## Background
Students, clubs and contest teams lose weeks building a rolling base before work on their robot can start. A specialist maker of robot kits, selling through dealers, wants to offer them a ready-made six-wheel robot chassis: frame, wheels and drives. Users add their own deck, battery, motor driver and wiring. Dealers want to stock few kinds of spare part. It is a middle-priced product: cost matters, but so does a season of hard use.

## Goals
- Carry 3 kg, spread over a deck that rests on both sides of the frame.
- Turn on the spot inside a 500 mm circle with the full payload, in short turns of a few seconds.
- Drive at 0.4 m/s or more on level ground with the payload, from a 12 V supply.
- Climb a 15° slope and cross a 10 mm door sill with the payload.
- Grip on hard floors, short grass and loose ground.
- One kind of spare wheel fits all six places, and all motors are alike. A wheel comes off with one common hand tool.

## Constraints
- Yearly volume: 2,000.
- Overall size at most 380 mm long, 270 mm wide and 100 mm high, to fit the storage boxes that schools use.
- Mass at most 1.5 kg without the user's equipment.
- At least 25 mm free under the chassis.
- The range's deck posts must fit at each corner and at the middle of each side. They have M4 studs 8 mm long and stand in pairs, 14 mm apart.
- Users must be able to fit other wheels that have the 12 mm hexagon socket of model cars and a 4 mm screw hole.
- Dry use, indoors and out.

# The design

## What the ground asks of each wheel

I expect 1.2 kg of chassis, so 4.2 kg or 41 N loaded. Three cases matter:

- **Level:** 41 / 6 = 6.9 N a wheel.
- **On a sill:** a rigid frame can balance on one axle, with 20.6 N on each of its two wheels.
- **Turning:** with friction of 0.8 and the load shared evenly, no wheel can ask more than 0.8 × 6.9 × 0.0425 = 0.23 N m.

The 15° slope asks 41 × sin 15° / 6 × 0.0425 = 0.08 N m a wheel, less than turning. Lifting a middle wheel over the 10 mm sill asks up to 20.6 × 0.0274 = 0.56 N m if the other wheels don't push.

## Turning and driving: the choices

| Choice | Taken | Rejected, and why |
|---|---|---|
| Steering | Sides run at different speeds | Steered corner wheels: four pivots and actuators, and an 85 × 32 mm wheel sweeps 45 mm round its pivot, into the space of the motors |
| Drive | One gearmotor a wheel | One motor a side with chains: 3 × 0.23 = 0.7 N m each, plus separate bearings for six wheels |
| Wheel | 85 mm | 100 mm, the height limit: turning torque rises to 0.27 N m |
| Frame | Two angle rails, two strips: 220 g | A 2 mm aluminium tray with 28 mm sides: about 340 g, and it covers the motor terminals |

The wheels stand 127.5 mm apart, which makes the chassis 340 mm long. A 25 mm gearmotor hangs 12.4 mm below its axle, so an 85 mm wheel leaves 42.5 - 12.4 = 30.1 mm under it.

## A gearmotor that is also the wheel bearing

I buy a 12 V unit of type 25GA-370 with a 46.85:1 spur gearbox: 120 rpm free, 0.12 N m rated, 0.47 N m stalled. Free speed is 120 / 60 × π × 0.085 = 0.53 m/s. Half the ratio would double the speed, but stall at about 0.24 N m, level with the turning load.

With the load shared evenly, a loaded turn runs above rated torque but at half of stall at most. On the four corner wheels alone it can reach 0.35 N m. That suits the short turns in the brief, not continual spinning.

The wheel overhangs on the 4 mm output shaft:

- **Shaft:** on a sill, 20.6 N acts 23.5 mm outside the boss. That is 484 N mm on a section of 6.1 mm³, or 79 MPa, and about 90 MPa at the start of the flat. Doubled for the notch, that is 180 MPa, against 300 MPa or more for hardened steel in rotating bending.
- **Bushes:** the tail bush, 3 mm in bore and 2 mm long, takes 20.6 × 26.25 / 13.45 = 40 N, or 6.7 MPa, against about 14 MPa allowed. Purchasing must insist on two output bushes, one on each side of the output gear.
- **Mounting:** the face is held by two M3 screws, which may enter it by 2 mm. The sill load pulls each with about 20.6 × 26 / 11 / 2 = 24 N.

## A frame set by its screws

An M3 × 4 screw through a 2 mm wall enters the gearbox by exactly 2 mm, so the rails are 30 × 30 × 2 mm angle. The same frame in steel would weigh 640 g and bring the chassis to about 1.6 kg, over the limit. Aluminium it is.

The rails stand 160 mm apart over their outer faces. Opposite motors then leave 45 mm between their solder tabs for wiring.

The strips resist the wheels' leverage. Half the payload, 14.7 N, rests 38.5 mm inboard of the tyres' middle plane and gives 570 N mm. The weight of frame and motors brings it to about 750 N mm a side. If one strip takes it all, as on a sill, its section between the screw holes sees 750 / (15.4 × 2² / 6) = 73 MPa, against about 240 MPa at yield.

## Deck studs above the gearboxes

The corner studs land right above the gearboxes. Through a 2 mm strip, an 8 mm stud ends 6 mm below the rail's top. With the axle 19 mm down, the gearbox starts at 6.6 mm: 0.6 mm clear of the stud and 1.4 mm clear of its nut, with tolerances still to be taken off. At 18 mm the stud would hit.

Each joint has a square of four holes at 14 mm. The outer row bolts the frame and the inner row is left for posts. A third square sits at mid-rail, where a post needs a 2 mm spacer to stand level with those on the strips.

## Clamping a plastic hub

A brass coupler takes the shaft at one end and offers the 12 mm hexagon at the other. An M4 screw clamps the 2 mm floor of the rim's socket on the coupler's flat end. At about 500 N, the 9 mm washer puts 500 / 49 = 10 MPa on the ABS. Friction of 0.3 at a mean radius of 4.4 mm passes about 0.65 N m, more than stall, so the 0.1 mm of play in the hexagon does not knock. A spring washer keeps about 200 N if the hub creeps: 0.26 N m, enough for an evenly loaded turn, but not for stall. The hexagon then drives and can knock, so the screw must be retightened. A nylon patch locks the screw, since liquid thread lock would crack the hub.

## Tread for floor and grass

The tyre has 160 spikes in eight rows on a curved crown. On a hard floor it stands on the two middle rows, and soft ground brings in the rest. A foam ring backs the 1.8 mm crown, so there is no air to lose.

## Pieces and how they are made

| Piece | Count | Material | Process, and what it asks |
|---|---|---|---|
| Side rail | 2 | Aluminium 6063-T6 | Stock angle, sawn and drilled; all holes square to a face |
| Cross strip | 2 | Aluminium 6061-T6 | Laser-cut; flat, no tool |
| Coupler | 6 | Brass C360 | Turned from 12 mm hexagon bar; flats come with the bar |
| Rim | 6 | ABS | Injection moulded; draft, even walls, two slides for the bead grooves |
| Tyre | 6 | Natural rubber | Compression moulded round a loose core ring; must stretch off it |
| Foam insert | 6 | Soft polyurethane foam | Sliced from tube |

With 12,000 wheels a year, moulds for rim and tyre are justified. The 4,000 rails and 4,000 strips need none. Gearmotors, screws, nuts and washers are bought.

## Wiring

The chassis ends at two solder tabs on each motor. The user wires each side in parallel, one side with its poles reversed. Each side's driver must bear 3 × 0.9 = 2.7 A at stall. No cable crosses a moving joint.

## Building and repair

1. Set the rails in a squaring jig, lay on the strips and fit eight M4 screws and nuts.
2. Push each gearmotor against its rail from inside and drive two M3 screws from outside.
3. Push the couplers on and tighten each set screw on the shaft's flat. The key passes between rail and tyre, so this also works with a wheel fitted.
4. Put the foam in the tyres, stretch both over the rims and glue the beads.
5. Fit the wheels. Tighten each screw to 0.4 N m above its running torque.

A drive comes out after its wheel, coupler and two screws. Deck nuts go on most easily before the gearmotors.

## Check against the brief

| Target | Verdict |
|---|---|
| 3 kg payload | Met by calculation; bush wear to be tested |
| 500 mm turning circle | Met: 416 mm at most; heating in repeated loaded turns to be tested |
| 0.4 m/s on 12 V | Met by calculation: about 0.5 m/s |
| 15° slope | Met by calculation: 0.08 N m, plus a little rolling drag, against 0.12 rated |
| 10 mm sill; grip on hard floors, grass and loose ground | Sill open: up to 0.56 N m against 0.47 at stall; work out the other wheels' push, or choose a stronger gearmotor, since a ratio high enough would leave no margin on 0.4 m/s. Both to be tested |
| Common spares, one tool | Met: six equal stations; 3 mm hexagon key |
| 2,000 a year | Met by the processes chosen |
| 380 × 270 × 100 mm | Met: 340 × 240 × 85 mm |
| 1.5 kg | Met: about 1.2 kg, estimated |
| 25 mm underneath | Met empty: 30.1 mm; tyre sink under load to be tested |
| Deck posts | Holes fit, with 2 mm spacers at mid-rail. Fitting stays open: the nuts are hard to reach once the gearmotors are in, which press nuts in the flanges would cure |
| Other 12 mm hexagon wheels | Met at the hexagon; room beside the rail, and screw length for thicker hubs, to be checked for each wheel |
| Dry use, indoors and out | Grit at the output bushes to be tested |
| A season of hard use | Not shown: life of gears, brushes and bushes to be tested |
| Middle price | Not costed; quotes needed before release |

These weak spots stay open:

- There is no suspension, so uneven ground lifts wheels; the grip tests must include it.
- There is no brake; the maker must say if it has to park on slopes.
- The output bushes have no seals against grit; add felt rings if they wear.
- Overtightening a wheel screw crushes the hub; it needs a torque key or a metal insert.
- The loaded chassis is not made to be dropped; I have to ask what falls hard use brings.

design.py (build123d, millimetres) builds the pieces and their assembly, and ends with product, the parts list, where each made piece names the folder of its shop programs. Its other words: bodies: what moves as one, the first standing still; joins: how the copies of a body hold; joints: a tree, each at 0 in the pose drawn; couples: gears, screws, belts and cables; rolls: how it runs on the floor; cables: drawn only; order: each copy with the way it comes from, and how far; show: about six seconds of the product at work; along: threaded on before the wire is fixed; carries: the load of its use; yearly: how many are made in a year; spec: the ratings, loads, sizes and flows of such a product; drives: what moves each axis; tools: tool points with their payload; tolerances: datums, sizes and fits that matter, by piece.

FILE: design.py
"""Six-wheel aluminium skid-steer chassis: two angle rails, two cross strips, six gearmotors, six spiked wheels."""

import math

from build123d import *


LENGTH, WIDTH, WHEEL_D = 340, 240, 85
AXLE_Z = WHEEL_D / 2
AXLE_PITCH = (LENGTH - WHEEL_D) / 2
AXLES = (-AXLE_PITCH, 0, AXLE_PITCH)

# Frame
FRAME_L, FRAME_W = 295, 160
RAIL_LEG, RAIL_WALL = 30, 2
AXLE_DROP = 19  # axle below the rail's top
RAIL_TOP = AXLE_Z + AXLE_DROP
STRIP_W, STRIP_T = 24, 2
STRIP_Y = (FRAME_L - STRIP_W) / 2
JOINT_PITCH, JOINT_INSET = 14, 14.5  # square of four holes, and its middle from the rail's outer face
M4_CLEAR, M3_CLEAR = 4.3, 3.4
DECK_HOLES = (48, 16)  # accessory holes for light boards, along and across a strip
LEG_HOLE_PITCH, LEG_HOLE_DROP = 84, 19  # accessory holes in a rail's leg
BOSS_CLEAR = 7.5  # clears the gearmotor's boss
MOTOR_X = FRAME_W / 2 - RAIL_WALL
# Rows of two through holes across a rail's flange: the outer row of each joint is bolted, the others take a deck's M4 posts and their nuts
BOLT_Y = STRIP_Y + JOINT_PITCH / 2
BOLT_ROWS = (-BOLT_Y, BOLT_Y)
FLANGE_ROWS = [middle + side * JOINT_PITCH / 2 for middle in (-STRIP_Y, 0, STRIP_Y) for side in (-1, 1)]
FRAME_SCREW_L = 8

# Gearmotor 25GA-370, outside; its mounting face is z = 0 and its shaft points to +z
GEARBOX_D, GEARBOX_L = 24.8, 21
CAN_D, CAN_L = 24.4, 30.8
MOUNT_PITCH, MOUNT_D = 17, 3  # two M3 threads of the standard 25 mm gearmotor face
BOSS_D, BOSS_H = 7, 2.5
SHAFT_D, SHAFT_L, SHAFT_FLAT, FLAT_L = 4, 12.5, 3.5, 8.5
CAN_BOSS_D, CAN_BOSS_H = 6.4, 2
CAN_BOSS_EDGE, CAN_BOSS_BLEND = 0.8, 0.5
CAP_HOLE_D, CAP_HOLE_PITCH = 1.6, 13
VENT_W, VENT_L, VENT_INSET = 1.6, 2, 2.3  # the can's square vent, and its middle from the rear edge
TAB_R, TAB_ANGLE, TAB_W, TAB_T, TAB_L = 9, 125, 2, 0.4, 3.5  # solder tabs
REAR = -GEARBOX_L - CAN_L

# Gearbox, inside: five spur meshes, 46.85 to 1
MODULE, BACKLASH, SHIFT = 0.4, 0.04, 0.3
PINIONS = (12, 10, 10, 10, 10)
WHEELS = (22, 22, 22, 22, 24)
FACES = (1.4, 1.5, 1.9, 2.6, 4)
GEAR_GAP, END_PLAY, RUNNING = 0.3, 0.1, 0.04
FACE_PLATE_T, BASE_PLATE_T, PLATE_RIM, SLEEVE_T = 3, 2.5, 1, 0.4
POST_SCREW_D, POST_SCREW_HEAD, POST_SCREW_L, BASE_SCREW_HEAD = 2, 4, 18, 5.6
PIN_D, PIN_SEAT, PIN_COLLAR_D = 2, 2, 3.2
HUBBED_GEAR, GEAR_HUB_D = 3, 3  # the third gear ends in a plain hub, which keeps its teeth clear of the output gear's
POST_D, POST_R, POST_ANGLES = 4, 9.3, (225, 315)
BUSH_SEAT_D, CLIP_T, CLIP_GAP = 6, 0.6, 1.5
MIDDLE_PLATE_T, LOWER_MESHES = 2, 2  # the middle plate lies above the first two meshes
TAIL_D, TAIL_SHOULDER_D, TAIL_BUSH_D = 3, 3.8, 5  # the output shaft's inner end runs in a second bush, in the middle plate
GEAR_FLOOR = BASE_PLATE_T - GEARBOX_L
MIDDLE_Z = GEAR_FLOOR + (LOWER_MESHES + 1) * GEAR_GAP + sum(FACES[:LOWER_MESHES])
MIDDLE_TOP = MIDDLE_Z + MIDDLE_PLATE_T
LEVELS = [GEAR_FLOOR + (k + 1) * GEAR_GAP + sum(FACES[:k]) + (k >= LOWER_MESHES) * (MIDDLE_PLATE_T + GEAR_GAP) for k in range(len(FACES))]
PIN_R = MODULE * (PINIONS[0] + WHEELS[0]) / 2
PIN_X = MODULE * (PINIONS[1] + WHEELS[1]) / 4
PINS = [(side * PIN_X, math.sqrt(PIN_R**2 - PIN_X**2)) for side in (1, -1)]
CENTRES = [(0, 0), *(PINS[k % 2] for k in range(len(FACES) - 1)), (0, 0)]  # armature, four compound gears, output
POSTS = [(POST_R * math.cos(math.radians(a)), POST_R * math.sin(math.radians(a))) for a in POST_ANGLES]

# Motor, inside
CAN_WALL, CAN_FRONT_T, CAP_T, HOLDER_T = 0.8, 1.5, 0.6, 1.2
CAN_BORE = CAN_D - 2 * CAN_WALL
ROTOR_SHAFT_D, ROTOR_BUSH_D, ROTOR_BUSH_L, THRUST_D, PILOT_H = 2, 5, 2, 3.2, 1
FRONT_BUSH_Z, REAR_BUSH_Z = PILOT_H - GEARBOX_L - ROTOR_BUSH_L, REAR - ROTOR_BUSH_L / 2
STACK_D, STACK_L, STACK_Z, YOKE_D = 16.4, 14, -41, 4.8
POLES, POLE_W, SHOE_T, SHOE_ARC = 3, 3.4, 1.2, 100  # insulated laminations of 0.5 mm electrical steel
AIR_GAP, MAGNET_L, MAGNET_ARC = 0.4, 17, 130
COIL_R, COIL_BUILD = (3, 5.8), 1.9
COIL_END_W, COIL_END_L = 0.4, 1.6
COMMUTATOR_D, COMMUTATOR_L = 4.6, 5.5
COMMUTATOR_Z = REAR + CAP_T + HOLDER_T + 0.5

# Coupler: 4 mm bore to the 12 mm wheel hexagon of model cars; its inner end is z = 0
COUPLER_L, HEX_AF = 28, 12
HEX_CORNER = HEX_AF / math.sqrt(3)
COUPLER_Z = BOSS_H + END_PLAY + CLIP_T  # pushed home against the shaft's clip
NECK_D, NECK_L = 9, 2  # clears the motor screws' heads
BODY_D, BODY_L = 11.5, 10
HEX_BEVEL = HEX_CORNER - BODY_D / 2
BORE_D, BORE_L, BORE_DRILL = SHAFT_D, 11, 3.9  # reamed
SET_SCREW_Z, SET_SCREW_L = 5, 4  # its key passes between rail and tyre
THREAD_D, THREAD_PITCH, TAP_DRILL, THREAD_L = 4, 0.7, 3.3, 9
LEAD_IN = 0.4

# Tyre; the wheel's middle plane is z = 0 and +z points outboard
TYRE_W = 32
TYRE_WALL = 1.8
CREST_R, HEEL_R = 1, 2  # inside the shoulder and behind the bead, which slides over them as it is stripped from the mould's core ring
BEAD_BORE = 54  # as moulded: it stretches onto the rim's bead seat
CROWN_R, CROWN_ARC, SHOULDER = 39.3, 28, 4
SPIKE_ROWS, SPIKES, SPIKE_LEAN = (3.4, 6.6, 10, 13), 20, 0.5  # rows each side; lean as a share of the crown's slope
SPIKE_ROOT, SPIKE_TIP, SPIKE_H = 3.3, 1.2, 3.4
SEAM_W, SEAM_H = 0.5, 0.25  # the parting line round the crown is moulded as a fine rib, since the spikes need tread segments
WHEEL_X = (WIDTH - TYRE_W) / 2

# Rim
RIM_D, RIM_W, DRAFT, ROOT_R, NOOK_R = 60, 31, 1, 0.6, 0.45
BARREL_BORE, BEAD_D = 51, 55
FLANGE_T, BEAD_W, RIDGE_T, RIDGE_D = 2.5, 2.5, 1.3, 58  # bead grooves
LIP_STEP_W, LIP_STEP_H = 1.5, 0.7
BACK_LIP_W, BACK_BLEND = 1, 1.5  # the narrow lip round the inboard flange, and the flange's blend into the barrel
WEB_Z, WEB_T = 5.5, 1.8
WINDOWS, WINDOW_R, WINDOW_ARC, WINDOW_CORNER = 3, (19, 24.5), 50, 1.2
PLATEAU_D, PLATEAU_Z, PLATEAU_RUN = 30, 10, 1.2  # the raised middle of the web, and how far its side slopes out
HOLLOW_R = (12.3, 13.5)  # a groove behind it keeps the wall even
WELL_D, WELL_RUN = 22, 0.8
HUB_D, HUB_Z, HUB_RECESS_D = 12.5, 10.5, 10.2
HUB_RIBS, HUB_RIB_T = 6, 1.1
SOCKET_PLAY, SOCKET_DEPTH, SOCKET_WALL, SOCKET_FLOOR_R = 0.1, 6, 1.6, 0.3
HUB_T = 2  # the socket's floor, which the wheel screw clamps on the coupler's end
WASHER_D, WASHER_T = 9, 0.8  # spreads the clamp on the hub
SPRING_WASHER_D, SPRING_WASHER_T, SPRING_WASHER_SPLIT = 7, 1.2, 0.25  # pressed flat from a free height of 2.4
WHEEL_SCREW_L = 10  # 6 of it in the coupler
SOCKET_Z = MOTOR_X + COUPLER_Z + COUPLER_L - WHEEL_X
SEAT_Z = SOCKET_Z + HUB_T
WELL_Z = SOCKET_Z + WEB_T
BEAD_OUT = RIM_W / 2 - FLANGE_T
BEAD_IN = BEAD_OUT - BEAD_W
FOAM_D, FOAM_BORE, FOAM_W = 72, 53, 18  # its bore stretches onto the rim

UP = (Align.CENTER, Align.CENTER, Align.MIN)
DOWN = (Align.CENTER, Align.CENTER, Align.MAX)


def polar(r, degrees):
    return r * math.cos(math.radians(degrees)), r * math.sin(math.radians(degrees))


def lean(height, degrees=DRAFT):
    return height * math.tan(math.radians(degrees))


def sector(r0, r1, arc):
    """A piece of a ring, about +x."""
    with BuildSketch() as shape:
        with BuildLine():
            inner, outer = (CenterArc((0, 0), r, -arc / 2, arc) for r in (r0, r1))
            Line(inner @ 0, outer @ 0)
            Line(inner @ 1, outer @ 1)
        make_face()
    return shape.sketch


# ---- Frame


def make_side_rail():
    """Angle along x. The flange runs to +y and the leg to +z, from the outer corner."""
    with BuildPart() as rail:
        with BuildSketch(Plane.YZ):
            Rectangle(RAIL_LEG, RAIL_WALL, align=Align.MIN)
            Rectangle(RAIL_WALL, RAIL_LEG, align=Align.MIN)
        extrude(amount=FRAME_L / 2, both=True)
        with BuildSketch():  # joints at both ends, and the spare one in the middle
            with Locations(*((x, JOINT_INSET) for x in FLANGE_ROWS)), GridLocations(0, JOINT_PITCH, 1, 2):
                Circle(M4_CLEAR / 2)
        extrude(amount=RAIL_WALL, mode=Mode.SUBTRACT)
        with BuildSketch(Plane.XZ):
            with Locations(*((x, AXLE_DROP) for x in AXLES)):  # motor stations
                Circle(BOSS_CLEAR / 2)
                with GridLocations(MOUNT_PITCH, 0, 2, 1):
                    Circle(M3_CLEAR / 2)
            with Locations((0, LEG_HOLE_DROP)), GridLocations(LEG_HOLE_PITCH, 0, 2, 1):
                Circle(M3_CLEAR / 2)
        extrude(amount=-RAIL_WALL, mode=Mode.SUBTRACT)
    return rail.part


def make_cross_strip():
    with BuildPart() as strip:
        with BuildSketch():
            Rectangle(FRAME_W, STRIP_W)
            with GridLocations(FRAME_W - 2 * JOINT_INSET, 0, 2, 1), GridLocations(JOINT_PITCH, JOINT_PITCH, 2, 2):
                Circle(M4_CLEAR / 2, mode=Mode.SUBTRACT)
            with GridLocations(*DECK_HOLES, 2, 2):
                Circle(M3_CLEAR / 2, mode=Mode.SUBTRACT)
        extrude(amount=STRIP_T)
    return strip.part


# ---- Wheel


def make_coupler():
    """Its flat outer end seats the hub of any wheel with the 12 mm hexagon socket."""
    with BuildPart() as coupler:
        with BuildSketch(Plane.XZ):
            Polygon((0, 0), (NECK_D / 2 - LEAD_IN, 0), (NECK_D / 2, LEAD_IN), (NECK_D / 2, NECK_L),
                    (BODY_D / 2 - LEAD_IN, NECK_L), (BODY_D / 2, NECK_L + LEAD_IN),
                    (BODY_D / 2, BODY_L), (HEX_CORNER, BODY_L + HEX_BEVEL),
                    (HEX_CORNER, COUPLER_L - HEX_BEVEL), (BODY_D / 2, COUPLER_L), (0, COUPLER_L), align=None)
        revolve(axis=Axis.Z)
        with BuildSketch():
            RegularPolygon(HEX_AF / 2, 6, major_radius=False)
        extrude(amount=COUPLER_L, mode=Mode.INTERSECT)
        with BuildSketch(Plane.XZ):  # shaft bore, tap drill right through, and the wheel screw's thread
            Polygon((0, 0), (BORE_D / 2 + LEAD_IN, 0), (BORE_D / 2, LEAD_IN), (BORE_D / 2, BORE_L), (BORE_DRILL / 2, BORE_L),
                    (BORE_DRILL / 2, BORE_L + 1), (TAP_DRILL / 2, BORE_L + 1.2),
                    (TAP_DRILL / 2, COUPLER_L - THREAD_L), (THREAD_D / 2, COUPLER_L - THREAD_L), (THREAD_D / 2, COUPLER_L - LEAD_IN / 2),
                    ((THREAD_D + LEAD_IN) / 2, COUPLER_L), (0, COUPLER_L), align=None)
        revolve(axis=Axis.Z, mode=Mode.SUBTRACT)
        with BuildSketch(Plane.XZ):  # one wall is tapped: the set screw presses the shaft against the other
            with Locations((0, SET_SCREW_Z)):
                Circle(THREAD_D / 2)
        extrude(amount=-HEX_AF, mode=Mode.SUBTRACT)
    return coupler.part


def rim_outside():
    """The rim's outer line (r, z), from the inboard flange to the outboard one."""
    flange, seat, ridge = RIM_D / 2, BEAD_D / 2, RIDGE_D / 2
    half = [(seat, BEAD_IN - RIDGE_T - 0.1), (ridge, BEAD_IN - RIDGE_T), (ridge, BEAD_IN - 0.1), (seat, BEAD_IN), (seat, BEAD_OUT),
            (flange, BEAD_OUT + 0.1), (flange, RIM_W / 2)]
    return [*((r, -z) for r, z in reversed(half)), *half]


def socket_edges(rim, z, wall):
    """The six edges at height z that lie so far outside the hexagon socket."""
    flat = (HEX_AF + SOCKET_PLAY) / 2 + wall
    level = rim.edges().filter_by(GeomType.LINE).filter_by_position(Axis.Z, z - 0.01, z + 0.01)
    return level.filter_by(lambda edge: abs(math.hypot(edge.center().X, edge.center().Y) - flat) < LEAD_IN)


def make_rim():
    face, bore, back = RIM_W / 2, BARREL_BORE / 2, WEB_Z - WEB_T
    plateau, well, hub, recess, hole = PLATEAU_D / 2, WELL_D / 2, HUB_D / 2, HUB_RECESS_D / 2, M4_CLEAR / 2
    step1, step2 = RIM_D / 2 - LIP_STEP_W, RIM_D / 2 - 2 * LIP_STEP_W
    root, hub_root = bore - lean(face - 2 * LIP_STEP_H - WEB_Z), hub + lean(HUB_Z - WELL_Z)
    overrun = WELL_RUN * (HUB_Z - PLATEAU_Z) / (PLATEAU_Z - WELL_Z)
    hollow = [(r, PLATEAU_Z - WEB_T) for r in HOLLOW_R]
    mouth, lip_root = (root + lean(face - LIP_STEP_H + back), LIP_STEP_H - face), (RIM_D / 2 - BACK_LIP_W - 0.1, LIP_STEP_H - face)
    with BuildPart() as rim:
        with BuildSketch(Plane.XZ) as section:
            Polygon(*rim_outside(),
                    (step1, face), (step1 - 0.1, face - LIP_STEP_H), (step2, face - LIP_STEP_H), (step2 - 0.1, face - 2 * LIP_STEP_H),  # stepped lip
                    (bore, face - 2 * LIP_STEP_H), (root, WEB_Z), (plateau + PLATEAU_RUN, WEB_Z),  # barrel and web
                    (plateau, PLATEAU_Z), (hub + lean(HUB_Z - PLATEAU_Z), PLATEAU_Z),  # plateau
                    (hub, HUB_Z), (recess, HUB_Z), (recess - 0.1, SEAT_Z),  # hub
                    (hole, SEAT_Z), (hole, SOCKET_Z),  # the wheel screw's hole
                    (HOLLOW_R[0] - WELL_RUN, SOCKET_Z), *hollow, (HOLLOW_R[1] + PLATEAU_RUN, back),
                    (root, back), mouth, lip_root, (RIM_D / 2 - BACK_LIP_W, -face), align=None)  # inboard barrel and lip
            fillet(section.vertices().sort_by_distance(mouth)[0], BACK_BLEND)
            roots = [(root, WEB_Z), (root, back), (plateau + PLATEAU_RUN, WEB_Z), (plateau, PLATEAU_Z), *hollow]
            fillet([section.vertices().sort_by_distance(corner)[0] for corner in roots], ROOT_R)
            nooks = [(step1 - 0.1, face - LIP_STEP_H), (step2 - 0.1, face - 2 * LIP_STEP_H), (recess - 0.1, SEAT_Z), (hole, SOCKET_Z), lip_root,
                     *((r, z) for r, z in rim_outside() if r != RIDGE_D / 2 and abs(z) < face)]
            fillet([section.vertices().sort_by_distance(corner)[0] for corner in nooks], NOOK_R)
        revolve(axis=Axis.Z)
        with BuildSketch(Plane.XY.offset(SOCKET_Z)):  # socket for the 12 mm wheel hexagon
            RegularPolygon((HEX_AF + SOCKET_PLAY) / 2 + SOCKET_WALL, 6, major_radius=False)
        extrude(amount=-SOCKET_DEPTH, taper=DRAFT)
        fillet(socket_edges(rim.part, SOCKET_Z, SOCKET_WALL), ROOT_R)
        with BuildSketch(Plane.XY.offset(SOCKET_Z - SOCKET_DEPTH)):
            RegularPolygon((HEX_AF + SOCKET_PLAY) / 2 + lean(SOCKET_DEPTH, DRAFT / 2), 6, major_radius=False)
        extrude(amount=SOCKET_DEPTH, taper=DRAFT / 2, mode=Mode.SUBTRACT)
        chamfer(socket_edges(rim.part, SOCKET_Z - SOCKET_DEPTH, 0), LEAD_IN)
        fillet(socket_edges(rim.part, SOCKET_Z, 0), SOCKET_FLOOR_R)
        with BuildPart(mode=Mode.PRIVATE) as pocket:  # one of those round the hub, which leave the ribs between them
            with BuildSketch(Plane.XZ.rotated((0, 0, -90))):
                Polygon((hub_root, WELL_Z), (well - WELL_RUN, WELL_Z), (well + overrun, HUB_Z), (hub, HUB_Z), align=None)
            revolve(axis=Axis.Z, revolution_arc=180)
            for side in (1, -1):
                flank = Rot(0, 0, side * 180 / HUB_RIBS) * Pos(0, -side * HUB_RIB_T / 2, PLATEAU_Z) * Rot(side * (90 - DRAFT), 0, 0)
                split(bisect_by=Plane(flank))
            fillet(pocket.edges() - pocket.faces().sort_by(Axis.Z)[-1].edges(), ROOT_R)
        with PolarLocations(0, HUB_RIBS):
            add(pocket.part, mode=Mode.SUBTRACT)
        with BuildSketch(Plane.XY.offset(WEB_Z)) as windows:
            with PolarLocations(0, WINDOWS):
                add(sector(*WINDOW_R, WINDOW_ARC))
            fillet(windows.vertices(), WINDOW_CORNER)
        extrude(amount=-WEB_T, mode=Mode.SUBTRACT)
    return rim.part


def crown(z, below=0):
    """Radius of the tread at z, or of the face that lies so far below it."""
    return CROWN_R - CROWN_ARC + math.sqrt((CROWN_ARC - below) ** 2 - z**2)


def tyre_section():
    """Half of the tyre's section (r, z) is drawn, and mirrored."""
    side, seat, flange = TYRE_W / 2, BEAD_BORE / 2, RIM_D / 2
    neck, crest, heel = (flange + 0.1, BEAD_OUT + 0.1), (crown(RIM_W / 2, TYRE_WALL), RIM_W / 2), (flange + 1.4, BEAD_IN)
    with BuildSketch() as section:
        with BuildLine():
            RadiusArc((CROWN_R, 0), (crown(side), side), -CROWN_ARC)
            Polyline((crown(side), side), (flange + 1, side), (flange + 0.1, RIM_W / 2), neck, (seat, BEAD_OUT), (seat, 0), (CROWN_R, 0))
        make_face()
        fillet(section.vertices().group_by(Axis.Y)[-1].sort_by(Axis.X)[-1], SHOULDER)
        fillet(section.vertices().sort_by_distance(neck)[0], NOOK_R)
        with BuildSketch(mode=Mode.SUBTRACT) as room:
            with BuildLine():
                RadiusArc((CROWN_R - TYRE_WALL, 0), crest, TYRE_WALL - CROWN_ARC)
                Polyline(crest, heel, (seat, BEAD_IN), (seat, 0), (CROWN_R - TYRE_WALL, 0))
            make_face()
            fillet(room.vertices().sort_by_distance(crest)[0], CREST_R)
            fillet(room.vertices().sort_by_distance(heel)[0], HEEL_R)
        fillet(section.vertices().group_by(Axis.X)[0], NOOK_R)  # the bead, which sits in the rim's groove
        mirror(about=Plane.XZ)
    return section.sketch


def spike_places():
    """Eight staggered rows; a spike of the middle rows stands on the floor."""
    rows = [*(-z for z in reversed(SPIKE_ROWS)), *SPIKE_ROWS]
    return [Rot(0, 0, 360 * (k + row % 2 / 2) / SPIKES) * Pos(crown(z), 0, z) * Rot(0, 90 - SPIKE_LEAN * math.degrees(math.asin(z / CROWN_ARC)), 0)
            for row, z in enumerate(rows) for k in range(SPIKES)]


def make_tyre():
    sunk = 0.6
    with BuildPart() as tyre:
        with BuildSketch(Plane.XZ.rotated((0, 0, 90 / SPIKES))):
            add(tyre_section())
            with Locations((CROWN_R, 0)):
                Rectangle(2 * SEAM_H, SEAM_W)
        revolve(axis=Axis.Z)
        with Locations(*(place * Pos(0, 0, -sunk) for place in spike_places())):
            Cone((SPIKE_ROOT + (SPIKE_ROOT - SPIKE_TIP) * sunk / SPIKE_H) / 2, SPIKE_TIP / 2, SPIKE_H + sunk, rotation=(0, 0, 45), align=UP)
    return tyre.part


def make_foam_insert():
    with BuildPart() as foam:
        with BuildSketch():
            Circle(FOAM_D / 2)
            Circle(FOAM_BORE / 2, mode=Mode.SUBTRACT)
        extrude(amount=FOAM_W / 2, both=True)
    return foam.part


# ---- The bought gearmotor: its gearbox


def spur(teeth, shift):
    """Involute outline at 20 degrees, with a tooth on +x."""
    alpha, pitch = math.radians(20), MODULE * teeth / 2
    base, root, tip = pitch * math.cos(alpha), pitch - MODULE * (1.25 - shift), pitch + MODULE * (1 + shift)
    thick = MODULE * (math.pi / 2 + 2 * shift * math.tan(alpha)) - BACKLASH

    def half_angle(r):
        roll = math.acos(min(base / r, 1))
        return math.degrees(thick / (2 * pitch) + math.tan(alpha) - alpha - math.tan(roll) + roll)

    foot = max(base, root)
    flank = [polar(r, half_angle(r)) for r in (foot, (foot + tip) / 2, tip)]
    with BuildSketch() as tooth:
        with BuildLine():
            ThreePointArc(*flank)
            Polyline(flank[0], polar(0.9 * root, half_angle(foot)), (0.8 * root, 0), (flank[2][0], 0), flank[2])
        make_face()
        mirror(about=Plane.XZ)
    with BuildSketch() as outline:
        Circle(root)
        with PolarLocations(0, teeth):
            add(tooth.sketch)
    return outline.sketch


def gear_angles():
    """The angle of each shaft, armature first, at which all teeth mesh."""
    angles = [0]
    for k in reversed(range(len(FACES))):
        (x0, y0), (x1, y1) = CENTRES[k], CENTRES[k + 1]
        line = math.degrees(math.atan2(y0 - y1, x0 - x1))
        angles.insert(0, line + 180 + 180 / PINIONS[k] - (angles[0] - line) * WHEELS[k] / PINIONS[k])
    return angles


def make_compound_gear(n):
    """Gear n of four: the wheel of one mesh and the pinion of the next."""
    wheel, pinion = spur(WHEELS[n - 1], -SHIFT), spur(PINIONS[n], SHIFT)
    start, end = LEVELS[n - 1], LEVELS[n] + FACES[n] + GEAR_GAP - END_PLAY
    teeth_end = LEVELS[n] + FACES[n] if n == HUBBED_GEAR else end
    with BuildPart() as gear:
        with BuildSketch(Plane.XY.offset(start)):
            add(wheel)
        extrude(amount=FACES[n - 1])
        with BuildSketch(Plane.XY.offset(start)):
            add(pinion)
        extrude(amount=teeth_end - start)
        if n == HUBBED_GEAR:
            with Locations((0, 0, teeth_end)):
                Cylinder(GEAR_HUB_D / 2, end - teeth_end, align=UP)
        with Locations((0, 0, end)):
            Hole((PIN_D + RUNNING) / 2)
    return gear.part


def make_motor_pinion():
    teeth = spur(PINIONS[0], SHIFT)
    with BuildPart() as pinion:
        with BuildSketch(Plane.XY.offset(LEVELS[0] + FACES[0])):
            add(teeth)
            Circle(ROTOR_SHAFT_D / 2, mode=Mode.SUBTRACT)
        extrude(amount=-2 * FACES[0])
    return pinion.part


def make_output_shaft():
    """It runs in a bush on each side of its gear, with a shoulder toward each."""
    teeth = spur(WHEELS[-1], -SHIFT)
    with BuildPart() as shaft:
        with BuildSketch(Plane.XZ):
            r, tail, waist = (SHAFT_D - RUNNING) / 2, (TAIL_D - RUNNING) / 2, TAIL_SHOULDER_D / 2
            shoulder, collar = MIDDLE_TOP + END_PLAY, -FACE_PLATE_T - END_PLAY
            Polygon((0, MIDDLE_Z), (tail, MIDDLE_Z), (tail, shoulder), (waist, shoulder), (waist, LEVELS[-1]), (r + 1, LEVELS[-1]), (r + 1, collar),
                    (r, collar), (r, SHAFT_L - LEAD_IN), (r - LEAD_IN, SHAFT_L), (0, SHAFT_L), align=None)
        revolve(axis=Axis.Z)
        with BuildSketch(Plane.XY.offset(LEVELS[-1])):
            add(teeth)
        extrude(amount=FACES[-1])
        with Locations((0, SHAFT_FLAT, SHAFT_L)):
            Box(SHAFT_D, SHAFT_D, FLAT_L, align=DOWN, mode=Mode.SUBTRACT)
    return shaft.part


def make_shaft_clip():
    """A grip ring, which needs no groove where the shaft is bent most. It spaces the coupler off the boss."""
    with BuildPart() as clip:
        with BuildSketch(Plane.XY.offset(BOSS_H + END_PLAY)):
            Circle(BOSS_D / 2 - 0.3)
            Circle((SHAFT_D - RUNNING) / 2, mode=Mode.SUBTRACT)
            Rectangle(BOSS_D, CLIP_GAP, align=(Align.MIN, Align.CENTER), mode=Mode.SUBTRACT)
        extrude(amount=CLIP_T)
    return clip.part


def make_tail_bush():
    with BuildPart() as bush:
        with Locations((0, 0, MIDDLE_Z)):
            Cylinder(TAIL_BUSH_D / 2, MIDDLE_PLATE_T, align=UP)
        Hole(TAIL_D / 2, GEARBOX_L)
    return bush.part


def make_output_bush():
    with BuildPart() as bush:
        Cylinder(BOSS_D / 2, BOSS_H, align=UP)
        chamfer(bush.edges().sort_by(Axis.Z)[-1], LEAD_IN)
        Cylinder(BUSH_SEAT_D / 2, FACE_PLATE_T, align=DOWN)
        Hole(SHAFT_D / 2)
    return bush.part


def make_face_plate():
    with BuildPart() as plate:
        Cylinder(GEARBOX_D / 2, PLATE_RIM, align=DOWN)
        Cylinder(GEARBOX_D / 2 - SLEEVE_T, FACE_PLATE_T, align=DOWN)
        with Locations(PINS[0]):  # holds down the third gear
            Cylinder(PIN_COLLAR_D / 2, -LEVELS[-1], align=DOWN)
        Hole(BUSH_SEAT_D / 2)
        with GridLocations(MOUNT_PITCH, 0, 2, 1):
            Hole(MOUNT_D / 2)
        with Locations(*POSTS):
            CounterSinkHole(POST_SCREW_D / 2, POST_SCREW_HEAD / 2, counter_sink_angle=90)
        with Locations(*((x, y, PIN_SEAT - FACE_PLATE_T) for x, y in PINS)):
            Cylinder(PIN_D / 2, GEARBOX_L, align=DOWN, mode=Mode.SUBTRACT)
    return plate.part


def make_middle_plate():
    with BuildPart() as plate:
        with Locations((0, 0, MIDDLE_Z)):
            Cylinder(GEARBOX_D / 2 - SLEEVE_T, MIDDLE_PLATE_T, align=UP)
            with Locations(*POSTS):
                Cylinder(POST_D / 2, -FACE_PLATE_T - MIDDLE_Z, align=UP)
            with Locations(PINS[0]):  # collar that the third gear stands on
                Cylinder(PIN_COLLAR_D / 2, MIDDLE_PLATE_T + GEAR_GAP - END_PLAY, align=UP)
        Hole(TAIL_BUSH_D / 2, GEARBOX_L)
        with Locations(*POSTS):
            Hole(POST_SCREW_D / 2 + END_PLAY, GEARBOX_L)
        with Locations(PINS[0]):
            Hole(PIN_D / 2, GEARBOX_L)
        with Locations(PINS[1]):  # the second gear's pinion passes through
            Hole(MODULE * (PINIONS[LOWER_MESHES] / 2 + 1 + SHIFT) + GEAR_GAP, GEARBOX_L)
    return plate.part


def make_base_plate():
    with BuildPart() as plate:
        with Locations((0, 0, -GEARBOX_L)):
            Cylinder(GEARBOX_D / 2, PLATE_RIM, align=UP)
            Cylinder(GEARBOX_D / 2 - SLEEVE_T, BASE_PLATE_T, align=UP)
            with Locations(*POSTS):
                Cylinder(POST_D / 2, GEARBOX_L + MIDDLE_Z, align=UP)
            for pin, level in zip(PINS, LEVELS):  # collars that the first two gears stand on
                with Locations(pin):
                    Cylinder(PIN_COLLAR_D / 2, GEARBOX_L + level - END_PLAY, align=UP)
        Hole(CAN_BOSS_D / 2, GEARBOX_L)
        with Locations(*POSTS):
            Cylinder(POST_SCREW_D / 2, POST_SCREW_L + 1, align=DOWN, mode=Mode.SUBTRACT)
        with Locations((0, 0, GEAR_FLOOR)), GridLocations(MOUNT_PITCH, 0, 2, 1):
            CounterSinkHole(MOUNT_D / 2, BASE_SCREW_HEAD / 2, counter_sink_angle=90)
        with Locations(*((x, y, GEAR_FLOOR - PIN_SEAT) for x, y in PINS)):
            Cylinder(PIN_D / 2, GEARBOX_L, align=UP, mode=Mode.SUBTRACT)
    return plate.part


def make_sleeve():
    with BuildPart() as sleeve:
        with BuildSketch(Plane.XY.offset(-PLATE_RIM)):
            Circle(GEARBOX_D / 2)
            Circle(GEARBOX_D / 2 - SLEEVE_T, mode=Mode.SUBTRACT)
        extrude(amount=2 * PLATE_RIM - GEARBOX_L)
    return sleeve.part


def make_gear_pin():
    with BuildPart() as pin:
        with BuildSketch(Plane.XY.offset(GEAR_FLOOR - PIN_SEAT)):
            Circle(PIN_D / 2)
        extrude(amount=2 * PIN_SEAT - FACE_PLATE_T - GEAR_FLOOR)
    return pin.part


def make_flat_screw(d, head, length):
    with BuildPart() as screw:
        Cylinder(d / 2, length, align=DOWN)
        Cone(d / 2, head / 2, (head - d) / 2, align=DOWN)
        Box(head / 2, d / 5, d / 2, mode=Mode.SUBTRACT)
        Box(d / 5, head / 2, d / 2, mode=Mode.SUBTRACT)
    return screw.part


# ---- The bought gearmotor: its 370 motor


def make_motor_can():
    front = -GEARBOX_L
    with BuildPart() as can:
        with Locations((0, 0, front)):
            Cylinder(CAN_D / 2, CAN_L, align=DOWN)
            fillet(can.edges().sort_by(Axis.Z)[-1], CAN_WALL)
            Cylinder(CAN_BOSS_D / 2, PILOT_H, align=UP)
        with Locations((0, 0, front - CAN_FRONT_T)):
            Cylinder(CAN_BORE / 2, CAN_L, align=DOWN, mode=Mode.SUBTRACT)
        Hole(ROTOR_BUSH_D / 2)
        with GridLocations(MOUNT_PITCH, 0, 2, 1):
            Hole(MOUNT_D / 2)
        with Locations(Pos(0, 0, REAR) * Rot(0, 0, TAB_ANGLE - 45)), PolarLocations(CAN_D / 2, 4):  # notches that stake the cap
            Box(3 * CAN_WALL, 2, 2 * CAP_T, mode=Mode.SUBTRACT)
        with Locations(Pos(*polar(CAN_D / 2, TAB_ANGLE - 5), REAR + VENT_INSET) * Rot(0, 0, TAB_ANGLE - 5)):  # vent
            Box(3 * CAN_WALL, VENT_W, VENT_L, mode=Mode.SUBTRACT)
    return can.part


def make_magnet():
    arc = sector(STACK_D / 2 + AIR_GAP, CAN_BORE / 2, MAGNET_ARC)
    with BuildPart() as magnet:
        with BuildSketch(Plane.XY.offset(STACK_Z + STACK_L / 2)):
            add(arc)
        extrude(amount=MAGNET_L / 2, both=True)
    return magnet.part


def make_armature():
    shoe = sector(STACK_D / 2 - SHOE_T, STACK_D / 2, SHOE_ARC)
    with BuildPart() as armature:
        with BuildSketch(Plane.XY.offset(STACK_Z)):
            Circle(YOKE_D / 2)
            with PolarLocations(0, POLES):
                Rectangle((STACK_D - SHOE_T) / 2, POLE_W, align=(Align.MIN, Align.CENTER))
                add(shoe)
        extrude(amount=STACK_L)
        with BuildSketch(Plane.XY.offset(REAR_BUSH_Z)):
            Circle(ROTOR_SHAFT_D / 2)
        extrude(amount=LEVELS[0] + FACES[0] - REAR_BUSH_Z)
        with Locations((0, 0, STACK_Z + STACK_L)):  # thrust sleeve up to the front bush
            Cylinder(THRUST_D / 2, FRONT_BUSH_Z - END_PLAY - STACK_Z - STACK_L, align=UP)
    return armature.part


def make_coil():
    with BuildPart() as coil:
        with BuildSketch(Plane.YZ.offset(COIL_R[0])):
            with Locations((0, STACK_Z + STACK_L / 2)):
                RectangleRounded(POLE_W + 2 * COIL_BUILD, STACK_L + 2 * COIL_BUILD, COIL_BUILD)
                Rectangle(POLE_W, STACK_L, mode=Mode.SUBTRACT)
        extrude(amount=COIL_R[1] - COIL_R[0])
        with BuildSketch(Plane.YZ.offset(COIL_R[0])):  # one end to the riser on each side of the pole: the three coils form a delta
            with Locations((0, STACK_Z - COIL_BUILD + COIL_END_W / 2)), GridLocations(POLE_W - COIL_END_W, 0, 2, 1):
                Rectangle(COIL_END_W, COIL_END_W)
        extrude(amount=-COIL_END_L)
    return coil.part


def make_commutator():
    with BuildPart() as commutator:
        with Locations((0, 0, COMMUTATOR_Z)):
            Cylinder(COMMUTATOR_D / 2, COMMUTATOR_L, align=UP)
            with PolarLocations(COMMUTATOR_D / 2, POLES):  # slots between the segments, in line with the poles
                Box(0.8, 0.3, COMMUTATOR_L, align=UP, mode=Mode.SUBTRACT)
        with Locations((0, 0, COMMUTATOR_Z + COMMUTATOR_L - 0.5)), PolarLocations(COIL_R[0] - 0.4, POLES, 180 / POLES):  # risers between the coils
            Box(1.6, 1.6, STACK_Z - COIL_BUILD - COMMUTATOR_Z - COMMUTATOR_L + 0.5, align=UP)
        with Locations((0, 0, REAR_BUSH_Z + ROTOR_BUSH_L + END_PLAY)):  # thrust sleeve down to the rear bush
            Cylinder(THRUST_D / 2, COMMUTATOR_L, align=UP)
        Hole(ROTOR_SHAFT_D / 2, CAN_L + GEARBOX_L)
    return commutator.part


def make_rotor_bush():
    with BuildPart() as bush:
        Cylinder(ROTOR_BUSH_D / 2, ROTOR_BUSH_L, align=UP)
        Hole((ROTOR_SHAFT_D + RUNNING) / 2)
    return bush.part


def make_end_cap():
    with BuildPart() as cap:
        with Locations((0, 0, REAR)):
            Cylinder(CAN_BOSS_D / 2, CAN_BOSS_H, align=DOWN)
            fillet(cap.edges().sort_by(Axis.Z)[0], CAN_BOSS_EDGE)
            Cylinder(CAN_BORE / 2, CAP_T, align=UP)
            fillet(cap.edges().filter_by(GeomType.CIRCLE).group_by(Axis.Z)[-2].sort_by(SortBy.RADIUS)[0], CAN_BOSS_BLEND)
            with Locations((0, 0, REAR_BUSH_Z - REAR)):
                Cylinder(ROTOR_BUSH_D / 2, ROTOR_BUSH_L, align=UP, mode=Mode.SUBTRACT)
                Cylinder(ROTOR_SHAFT_D / 2 + 0.3, 0.4, align=DOWN, mode=Mode.SUBTRACT)
            with GridLocations(CAP_HOLE_PITCH, 0, 2, 1):
                Hole(CAP_HOLE_D / 2)
            with PolarLocations(TAB_R, 2, TAB_ANGLE):
                Box(TAB_W, 2 * TAB_W, 4 * CAP_T, mode=Mode.SUBTRACT)
    return cap.part


def make_brush_holder():
    with BuildPart() as holder:
        with Locations((0, 0, REAR + CAP_T)):
            Cylinder(CAN_BORE / 2, HOLDER_T, align=UP)
            Cylinder(ROTOR_BUSH_D / 2 + 0.5, HOLDER_T, align=UP, mode=Mode.SUBTRACT)
            with PolarLocations(TAB_R, 2, TAB_ANGLE):  # collars that keep the tabs off the steel cap
                Box(TAB_W, 2 * TAB_W, CAP_T + 0.3, align=DOWN)
                Box(TAB_T, TAB_W, 4 * HOLDER_T, mode=Mode.SUBTRACT)
    return holder.part


def make_brush():
    """Solder tab, spring leaf and carbon tip."""
    low, tip = COMMUTATOR_Z + 1, COMMUTATOR_D / 2
    with BuildPart() as brush:
        with BuildSketch(Plane.YZ.offset(TAB_R)):
            with Locations((0, REAR - TAB_L)):
                RectangleRounded(TAB_W, low + 2 - REAR + TAB_L, 0.6, align=(Align.CENTER, Align.MIN))
                with Locations((0, 1.2)):
                    Circle(0.5, mode=Mode.SUBTRACT)
        extrude(amount=TAB_T / 2, both=True)
        with BuildSketch(Plane.XY.offset(low)):
            Polygon((TAB_R, 0.2), (TAB_R, 0.5), (1, tip + 1.8), (-1, tip + 1.8), (-1, tip), (1, tip), (1, tip + 1.5), align=None)
        extrude(amount=1.4)
    return brush.part


# ---- Standard fasteners


def make_cap_screw(length):
    """ISO 4762 M4."""
    with BuildPart() as screw:
        Cylinder(3.5, 4, align=UP)
        chamfer(screw.edges().sort_by(Axis.Z)[-1], 0.35)
        Cylinder(2, length, align=DOWN)
        chamfer(screw.edges().sort_by(Axis.Z)[0], 0.45)
        with BuildSketch(Plane.XY.offset(4)):
            RegularPolygon(1.5, 6, major_radius=False)
        extrude(amount=-2.2, mode=Mode.SUBTRACT)
    return screw.part


def make_washer():
    """ISO 7089 M4."""  # sunk in the hub's recess
    with BuildPart() as washer:
        Cylinder(WASHER_D / 2, WASHER_T, align=UP)
        Hole(M4_CLEAR / 2)
    return washer.part


def make_spring_washer():
    """DIN 7980 M4, square section."""  # sunk in the hub's recess
    with BuildPart() as washer:
        Cylinder(SPRING_WASHER_D / 2, SPRING_WASHER_T, align=UP)
        Hole(SPRING_WASHER_D / 2 - SPRING_WASHER_T)
        with Locations(Pos(SPRING_WASHER_D / 2, 0, SPRING_WASHER_T / 2) * Rot(30, 0, 0)):
            Box(SPRING_WASHER_D / 2, SPRING_WASHER_SPLIT, 4 * SPRING_WASHER_T, mode=Mode.SUBTRACT)
    return washer.part


def make_nut():
    """ISO 4032 M4."""
    with BuildPart() as nut:
        Cylinder(4.05, 3.2, align=UP)
        chamfer(nut.edges().filter_by(GeomType.CIRCLE), 0.45)
        with BuildSketch():
            RegularPolygon(3.5, 6, major_radius=False)
        extrude(amount=3.2, mode=Mode.INTERSECT)
        Hole(2)
    return nut.part


def make_motor_screw():
    """ISO 7045 M3 x 4; it enters the gearbox by 2."""
    with BuildPart() as screw:
        Cylinder(2.8, 2.4, align=UP)
        fillet(screw.edges().sort_by(Axis.Z)[-1], 1.3)
        Cylinder(1.5, 4, align=DOWN)
        chamfer(screw.edges().sort_by(Axis.Z)[0], 0.35)
        with Locations((0, 0, 2.4)), PolarLocations(0, 2, 0, 180):
            Box(2.8, 0.7, 1.4, align=DOWN, mode=Mode.SUBTRACT)
    return screw.part


def make_set_screw():
    """ISO 4026 M4 x 4."""
    with BuildPart() as screw:
        Cylinder(2, SET_SCREW_L, align=DOWN)
        chamfer(screw.edges().sort_by(Axis.Z)[0], 0.48)
        with BuildSketch():
            RegularPolygon(1, 6, major_radius=False)
        extrude(amount=-1.56, mode=Mode.SUBTRACT)
    return screw.part


# ---- Places

SIDES = {"right": Rot(0, 0, 0), "left": Rot(0, 0, 180)}
# One station for each wheel: the gearmotor's face, with z along the axle, outboard, and y up
STATIONS = {f"{side} {end}": turn * Plane((MOTOR_X, y if side == "right" else -y, AXLE_Z), x_dir=(0, 1, 0), z_dir=(1, 0, 0)).location
            for side, turn in SIDES.items() for end, y in zip(("rear", "middle", "front"), AXLES)}
MOTORS = list(STATIONS.values())
HUBS = [place * Pos(0, 0, WHEEL_X - MOTOR_X) * Rot(0, 0, 60 * name.startswith("left")) for name, place in STATIONS.items()]
TREADS = [place * Pos(0, 0, WHEEL_X - MOTOR_X) for place in MOTORS]
ANGLES = gear_angles()
SHAFTS = [Pos(*centre) * Rot(0, 0, angle) for centre, angle in zip(CENTRES, ANGLES)]
FRAME_SCREWS = [(sx * (FRAME_W / 2 - JOINT_INSET + dx), y) for y in BOLT_ROWS for sx in (1, -1) for dx in (JOINT_PITCH / 2, -JOINT_PITCH / 2)]
MOUNTS = [Pos(x, 0) for x in (-MOUNT_PITCH / 2, MOUNT_PITCH / 2)]
ON_FLAT = Pos(0, SHAFT_FLAT - SHAFT_D / 2 + SET_SCREW_L, COUPLER_Z + SET_SCREW_Z) * Rot(-90, 0, 0)


def six(piece, *places):
    """The piece at each station, once for each of its places there."""
    return [motor * place * piece for motor in MOTORS for place in places or [Pos()]]

if __name__ == "__main__":
    rail, strip, rim, tyre, foam = make_side_rail(), make_cross_strip(), make_rim(), make_tyre(), make_foam_insert()
    frame_screw, wheel_screw = make_cap_screw(FRAME_SCREW_L), make_cap_screw(WHEEL_SCREW_L)
    nut, washer, spring_washer = make_nut(), make_washer(), make_spring_washer()
    rail_place = Plane((FRAME_W / 2, 0, RAIL_TOP), x_dir=(0, -1, 0), z_dir=(0, 0, -1)).location
    assembly = Compound(children=[
        *[turn * rail_place * rail for turn in SIDES.values()],  # Side rail
        *[Pos(0, y, RAIL_TOP) * strip for y in (-STRIP_Y, STRIP_Y)],  # Cross strip
        *[Pos(x, y, RAIL_TOP + STRIP_T) * frame_screw for x, y in FRAME_SCREWS],  # Frame screw, thread lock
        *[Pos(x, y, RAIL_TOP - RAIL_WALL) * Rot(180, 0, 90) * nut for x, y in FRAME_SCREWS],  # Frame nut
        *six(make_motor_screw(), *(mount * Pos(0, 0, RAIL_WALL) for mount in MOUNTS)),  # Motor screw, thread lock
        *six(make_coupler(), Pos(0, 0, COUPLER_Z)),  # Coupler
        *six(make_set_screw(), ON_FLAT),  # Set screw, thread lock
        *[place * rim for place in HUBS],  # Rim
        *[place * foam for place in TREADS],  # Foam insert
        *[place * tyre for place in TREADS],  # Tyre
        *[place * Pos(0, 0, SEAT_Z) * washer for place in HUBS],  # Wheel washer
        *[place * Pos(0, 0, SEAT_Z + WASHER_T) * spring_washer for place in HUBS],  # Wheel spring washer
        *[place * Pos(0, 0, SEAT_Z + WASHER_T + SPRING_WASHER_T) * wheel_screw for place in HUBS],  # Wheel screw, nylon patch
        *six(make_face_plate()),  # Gearbox face plate
        *six(make_middle_plate()),  # Gearbox middle plate
        *six(make_base_plate()),  # Gearbox base plate
        *six(make_sleeve()),  # Gearbox sleeve
        *six(make_flat_screw(POST_SCREW_D, POST_SCREW_HEAD, POST_SCREW_L), *(Pos(*post) for post in POSTS)),  # Face plate screw
        *six(make_flat_screw(MOUNT_D, BASE_SCREW_HEAD, BASE_PLATE_T + CAN_FRONT_T), *(mount * Pos(0, 0, GEAR_FLOOR) for mount in MOUNTS)),  # Base plate screw
        *six(make_gear_pin(), *(Pos(*pin) for pin in PINS)),  # Gear pin
        *six(make_output_bush()),  # Output bush
        *six(make_tail_bush()),  # Tail bush
        *six(make_output_shaft()),  # Output shaft
        *six(make_shaft_clip()),  # Shaft clip
        *six(make_compound_gear(1), SHAFTS[1]),  # First gear
        *six(make_compound_gear(2), SHAFTS[2]),  # Second gear
        *six(make_compound_gear(3), SHAFTS[3]),  # Third gear
        *six(make_compound_gear(4), SHAFTS[4]),  # Fourth gear
        *six(make_motor_pinion(), SHAFTS[0]),  # Motor pinion
        *six(make_motor_can()),  # Motor can
        *six(make_magnet(), *(Rot(0, 0, TAB_ANGLE + a) for a in (90, 270))),  # Field magnet
        *six(make_armature(), SHAFTS[0]),  # Armature
        *six(make_coil(), *(SHAFTS[0] * Rot(0, 0, 360 * k / POLES) for k in range(POLES))),  # Armature coil
        *six(make_commutator(), SHAFTS[0]),  # Commutator
        *six(make_rotor_bush(), Pos(0, 0, FRONT_BUSH_Z), Pos(0, 0, REAR_BUSH_Z)),  # Armature bush
        *six(make_brush_holder()),  # Brush holder
        *six(make_brush(), *(Rot(0, 0, TAB_ANGLE + a) for a in (0, 180))),  # Brush and terminal
        *six(make_end_cap()),  # Motor end cap
    ])

# Its two output bushes carry the wheel: 7 MPa at most, when the loaded chassis rides a sill on one axle
GEARMOTOR = "gear motor 25GA-370 with 46.85:1 spur gearbox, 12 V, 120 rpm, 0.12 N m, stall 0.47 N m at 0.9 A"
GEARS = ("First gear", "Second gear", "Third gear", "Fourth gear")
# The gearmotor's parts: how many in a unit, material, finish, estimated grams.
UNIT = {
    "Gearbox face plate": (1, "zinc", "zinc", 8.3),
    "Gearbox middle plate": (1, "zinc", "zinc", 6.4),
    "Gearbox base plate": (1, "zinc", "zinc", 7.2),
    "Gearbox sleeve": (1, "steel", "zinc steel", 4.6),
    "Face plate screw": (2, "steel", "zinc steel", 0.5),
    "Base plate screw": (2, "steel", "zinc steel", 0.3),
    "Gear pin": (2, "hardened steel", "steel", 0.5),
    "Output bush": (1, "sintered bronze", "bronze", 0.8),
    "Tail bush": (1, "sintered bronze", "bronze", 0.2),
    "Output shaft": (1, "hardened steel", "steel", 4.2),
    "Shaft clip": (1, "spring steel", "blackened steel", 0.1),
    **{name: (1, "hardened steel", "steel", grams) for name, grams in zip(GEARS, (0.7, 1, 1, 1.4))},
    "Motor pinion": (1, "brass", "brass", 0.4),
    "Motor can": (1, "steel", "zinc steel", 18.7),
    "Field magnet": (2, "ferrite", "dark grey paint", 5.3),
    "Armature": (1, "steel", "steel", 11),
    "Armature coil": (3, "copper", "copper", 1.9),
    "Commutator": (1, "copper", "copper", 0.7),
    "Armature bush": (2, "sintered bronze", "bronze", 0.2),
    "Brush holder": (1, "PA6", "grey plastic", 0.5),
    "Brush and terminal": (2, "phosphor bronze", "tin", 0.1),
    "Motor end cap": (1, "steel", "zinc steel", 2.2),
}
TAPPED = {"Gearbox face plate": {"threads": [{"male": False, "d": MOUNT_D, "pitch": 0.5, "from": [x, 0, 0], "to": [x, 0, -FACE_PLATE_T]}
                                             for x in (-MOUNT_PITCH / 2, MOUNT_PITCH / 2)]}}
# How each screw is locked and tightened
FRAME_SCREW = "Frame screw, thread lock"  # 2 N m
MOTOR_SCREW = "Motor screw, thread lock"  # 0.5 N m
SET_SCREW = "Set screw, thread lock"  # 1.5 N m
# The wheel screw clamps the hub. It takes 0.4 N m more than it needs to run in its DIN 267-28 patch: 500 N, or 10 MPa on the ABS.
# The spring washer lies flat from about 200 N, and keeps that much if the hub creeps. Liquid thread lock would crack the hub.
WHEEL_SCREW = "Wheel screw, nylon patch"
WHEEL_WASHERS = ("Wheel spring washer", "Wheel washer")
NUMBERED = list(enumerate(STATIONS, 1))
# The buyer's deck stands on M4 posts with 8 mm studs, through the spare holes of both rails, with nuts under the flange at 2 N m.
# At mid-rail a post stands on a 2 mm spacer, level with the strips. Every stud then ends 4 under the flange, 0.6 or more clear of the gearboxes
PAYLOAD_KG = 3


def of(n, name, each=None):
    """The copies of a piece at station n."""
    each = each or (UNIT[name][0] if name in UNIT else 1)
    return [f"{name}-{(n - 1) * each + k + 1}" for k in range(each)]


def outboard(name, way=1):
    return [way if name.startswith("right") else -way, 0, 0]


def train(name):
    """The bodies of one drive from armature to wheel, each with the piece that carries its teeth."""
    return [(f"{name} armature", "Motor pinion"), *((f"{name} {gear.lower()}", gear) for gear in GEARS), (f"{name} wheel", "Output shaft")]


def station_bodies(n, name):
    turning = {body: of(n, piece) for body, piece in train(name)}
    turning[f"{name} armature"] += of(n, "Armature") + of(n, "Armature coil") + of(n, "Commutator")
    turning[f"{name} wheel"] += [f"{piece}-{n}" for piece in ("Shaft clip", "Coupler", SET_SCREW, "Rim", "Foam insert", "Tyre", *WHEEL_WASHERS, WHEEL_SCREW)]
    return turning


def station_joints(name):
    heights = [STACK_Z + STACK_L / 2, *(level + 1 for level in LEVELS[:-1]), 0]
    return [{"name": body, "type": "hinge", "on": "frame", "moves": body, "at": list((STATIONS[name] * Pos(*centre, z)).position), "axis": [-1, 0, 0]}
            for (body, _), centre, z in zip(train(name), CENTRES, heights)]


def station_couples(n, name):
    # The armature drives the wheel; the couples are listed from the wheel back to it
    bodies = train(name)
    return [{"follows": bodies[k][0], "drive": bodies[k + 1][0], "ratio": -WHEELS[k] / PINIONS[k], "between": [f"{bodies[k][1]}-{n}", f"{bodies[k + 1][1]}-{n}"]}
            for k in reversed(range(len(FACES)))]


def side_steps(side):
    """The gearmotors, couplers and wheels of one side."""
    row = [(n, name) for n, name in NUMBERED if name.startswith(side)]
    out, inward = outboard(side), outboard(side, -1)

    def all_of(piece):
        return [f"{piece}-{n}" for n, _ in row]

    steps = []
    for n, _ in row:
        steps += [{"put": [copy for piece in UNIT for copy in of(n, piece)], "from": inward, "travel": SHAFT_L + 3},
                  {"put": of(n, MOTOR_SCREW, 2), "from": out, "travel": 10}]
    steps += [{"put": all_of("Coupler"), "from": out, "travel": 15},
              {"put": all_of(SET_SCREW), "from": [0, 0, 1], "travel": 8}]  # on the shafts' flats
    for n, name in row:
        steps += [{"group": f"{name} wheel", "steps": [{"put": of(n, "Rim")},
                                                       {"put": of(n, "Foam insert"), "from": out, "travel": 35},
                                                       {"put": of(n, "Tyre"), "from": out, "travel": 35}]},
                  {"put": [f"@{name} wheel"], "from": out, "travel": 30},
                  {"group": f"{name} screw", "steps": [{"put": of(n, WHEEL_SCREW)},
                                                       *({"put": of(n, piece), "from": inward, "travel": WHEEL_SCREW_L + 2} for piece in WHEEL_WASHERS)]},
                  {"put": [f"@{name} screw"], "from": out, "travel": 20}]
    return steps


product = {
    "name": "Six-wheel aluminium skid-steer robot chassis",
    "yearly": 2000,
    "pieces": {
        "Side rail": {"folder": "side_rail", "material": "aluminium 6063-T6", "finish": "aluminium"},
        "Cross strip": {"folder": "cross_strip", "material": "aluminium 6061-T6", "finish": "aluminium"},
        "Coupler": {"folder": "coupler", "material": "brass C360", "finish": "brass"},
        "Rim": {"folder": "rim", "material": "ABS", "finish": "#1c1cc8 paint"},  # metallised, with blue lacquer over all but its silver-grey back
        "Tyre": {"folder": "tyre", "material": "rubber NR", "finish": "black rubber"},
        "Foam insert": {"folder": "foam_insert", "material": "foam", "finish": "dark grey foam"},  # soft polyurethane foam
        FRAME_SCREW: {"bought": f"ISO4762 M4x{FRAME_SCREW_L}", "finish": "stainless steel"},
        "Frame nut": {"bought": "ISO4032 M4"},
        MOTOR_SCREW: {"bought": "ISO7045 M3x4"},
        SET_SCREW: {"bought": "ISO4026 M4x4"},
        WHEEL_SCREW: {"bought": f"ISO4762 M4x{WHEEL_SCREW_L} with nylon patch DIN 267-28", "finish": "stainless steel"},
        "Wheel washer": {"bought": "ISO7089 M4", "finish": "blackened steel"},
        "Wheel spring washer": {"bought": "spring lock washer M4, DIN 7980, square section, 4.1 x 7 x 1.2", "material": "spring steel",
                                "finish": "blackened steel", "grams": 0.19},
        **{name: {"bought": GEARMOTOR, "material": material, "finish": finish, "grams": grams, **TAPPED.get(name, {})}
           for name, (_, material, finish, grams) in UNIT.items()},
    },
    "bodies": {"frame": ["Side rail-1"], **{body: copies for n, name in NUMBERED for body, copies in station_bodies(n, name).items()}},
    "joins": [[f"Tyre-{n}", f"Rim-{n}", "glue"] for n, _ in NUMBERED],  # cyanoacrylate round both beads
    "joints": [joint for name in STATIONS for joint in station_joints(name)],
    "couples": [couple for n, name in NUMBERED for couple in station_couples(n, name)],
    "drives": [{"joint": f"{name} wheel", "by": [f"Motor can-{n}", f"Armature-{n}"], "rated": 0.12, "peak": 0.47, "speed": 720, "brake": False} for n, name in NUMBERED],
    # A turn on the spot with the full payload asks about 0.19 N m of each motor: a short duty, under the 0.39 N m that its gears bear for good
    "rolls": {"along": [0, 1, 0], "wheels": [[f"{name} wheel", f"Tyre-{n}"] for n, name in NUMBERED]},
    # It has no tool: the payload, which is spread over the deck, is taken at the middle of each rail
    "tools": [{"on": f"Side rail-{k}", "at": [way * (FRAME_W / 2 - JOINT_INSET), 0, RAIL_TOP], "payload_kg": PAYLOAD_KG / 2} for k, way in ((1, 1), (2, -1))],
    "carries": [{"on": ["Side rail-1", "Side rail-2"], "newtons": 10 * PAYLOAD_KG}],
    # The chassis is unwired: its electrics end at the two solder tabs of each motor, and it has no brake, encoder, sensor or stop button.
    # Right supply: 12 V from the buyer's first H-bridge to the tabs of motors 1 to 3 in parallel, 0.7 A rated and 2.7 A stalled, on 0.5 mm2.
    # Left supply: the same from the second H-bridge to motors 4 to 6, poles reversed. The buyer's fuse and stop switch lie in the battery's plus.
    # In each motor the current runs from tab and brush through commutator and coils to the other brush and tab.
    "cables": [],
    "tolerances": {"Coupler": {"general": "ISO 2768-mK", "datums": [[WASHER_D / 2, 0, COUPLER_L], [0, 0, BORE_L - 2]],
                               "features": [{"at": [0, 0, BORE_L - 2], "size": "H7", "ra": 1.6}]}},
    "order": [
        {"put": ["Side rail-1", "Side rail-2"]},  # a squaring jig holds them until the strips are screwed on
        {"put": ["Cross strip-1", "Cross strip-2"], "from": [0, 0, 1], "travel": 20},
        {"put": [f"{FRAME_SCREW}-{k + 1}" for k in range(len(FRAME_SCREWS))], "from": [0, 0, 1], "travel": 15},
        {"put": [f"Frame nut-{k + 1}" for k in range(len(FRAME_SCREWS))], "from": [0, 0, -1], "travel": 35},
        *(step for side in SIDES for step in side_steps(side)),
    ],
    "show": [{"move": {"roll": 200}, "seconds": 1.8}, {"move": {"roll": -150}, "seconds": 2.6}, {"move": {"roll": 0}, "seconds": 1.6}],
    "spec": {"size": [WIDTH, LENGTH, WHEEL_D], "grams": 1200, "volts": 12,
             "mates": [[f"Side rail-{k}", f"holes {JOINT_PITCH}"] for k in (1, 2)]},
}
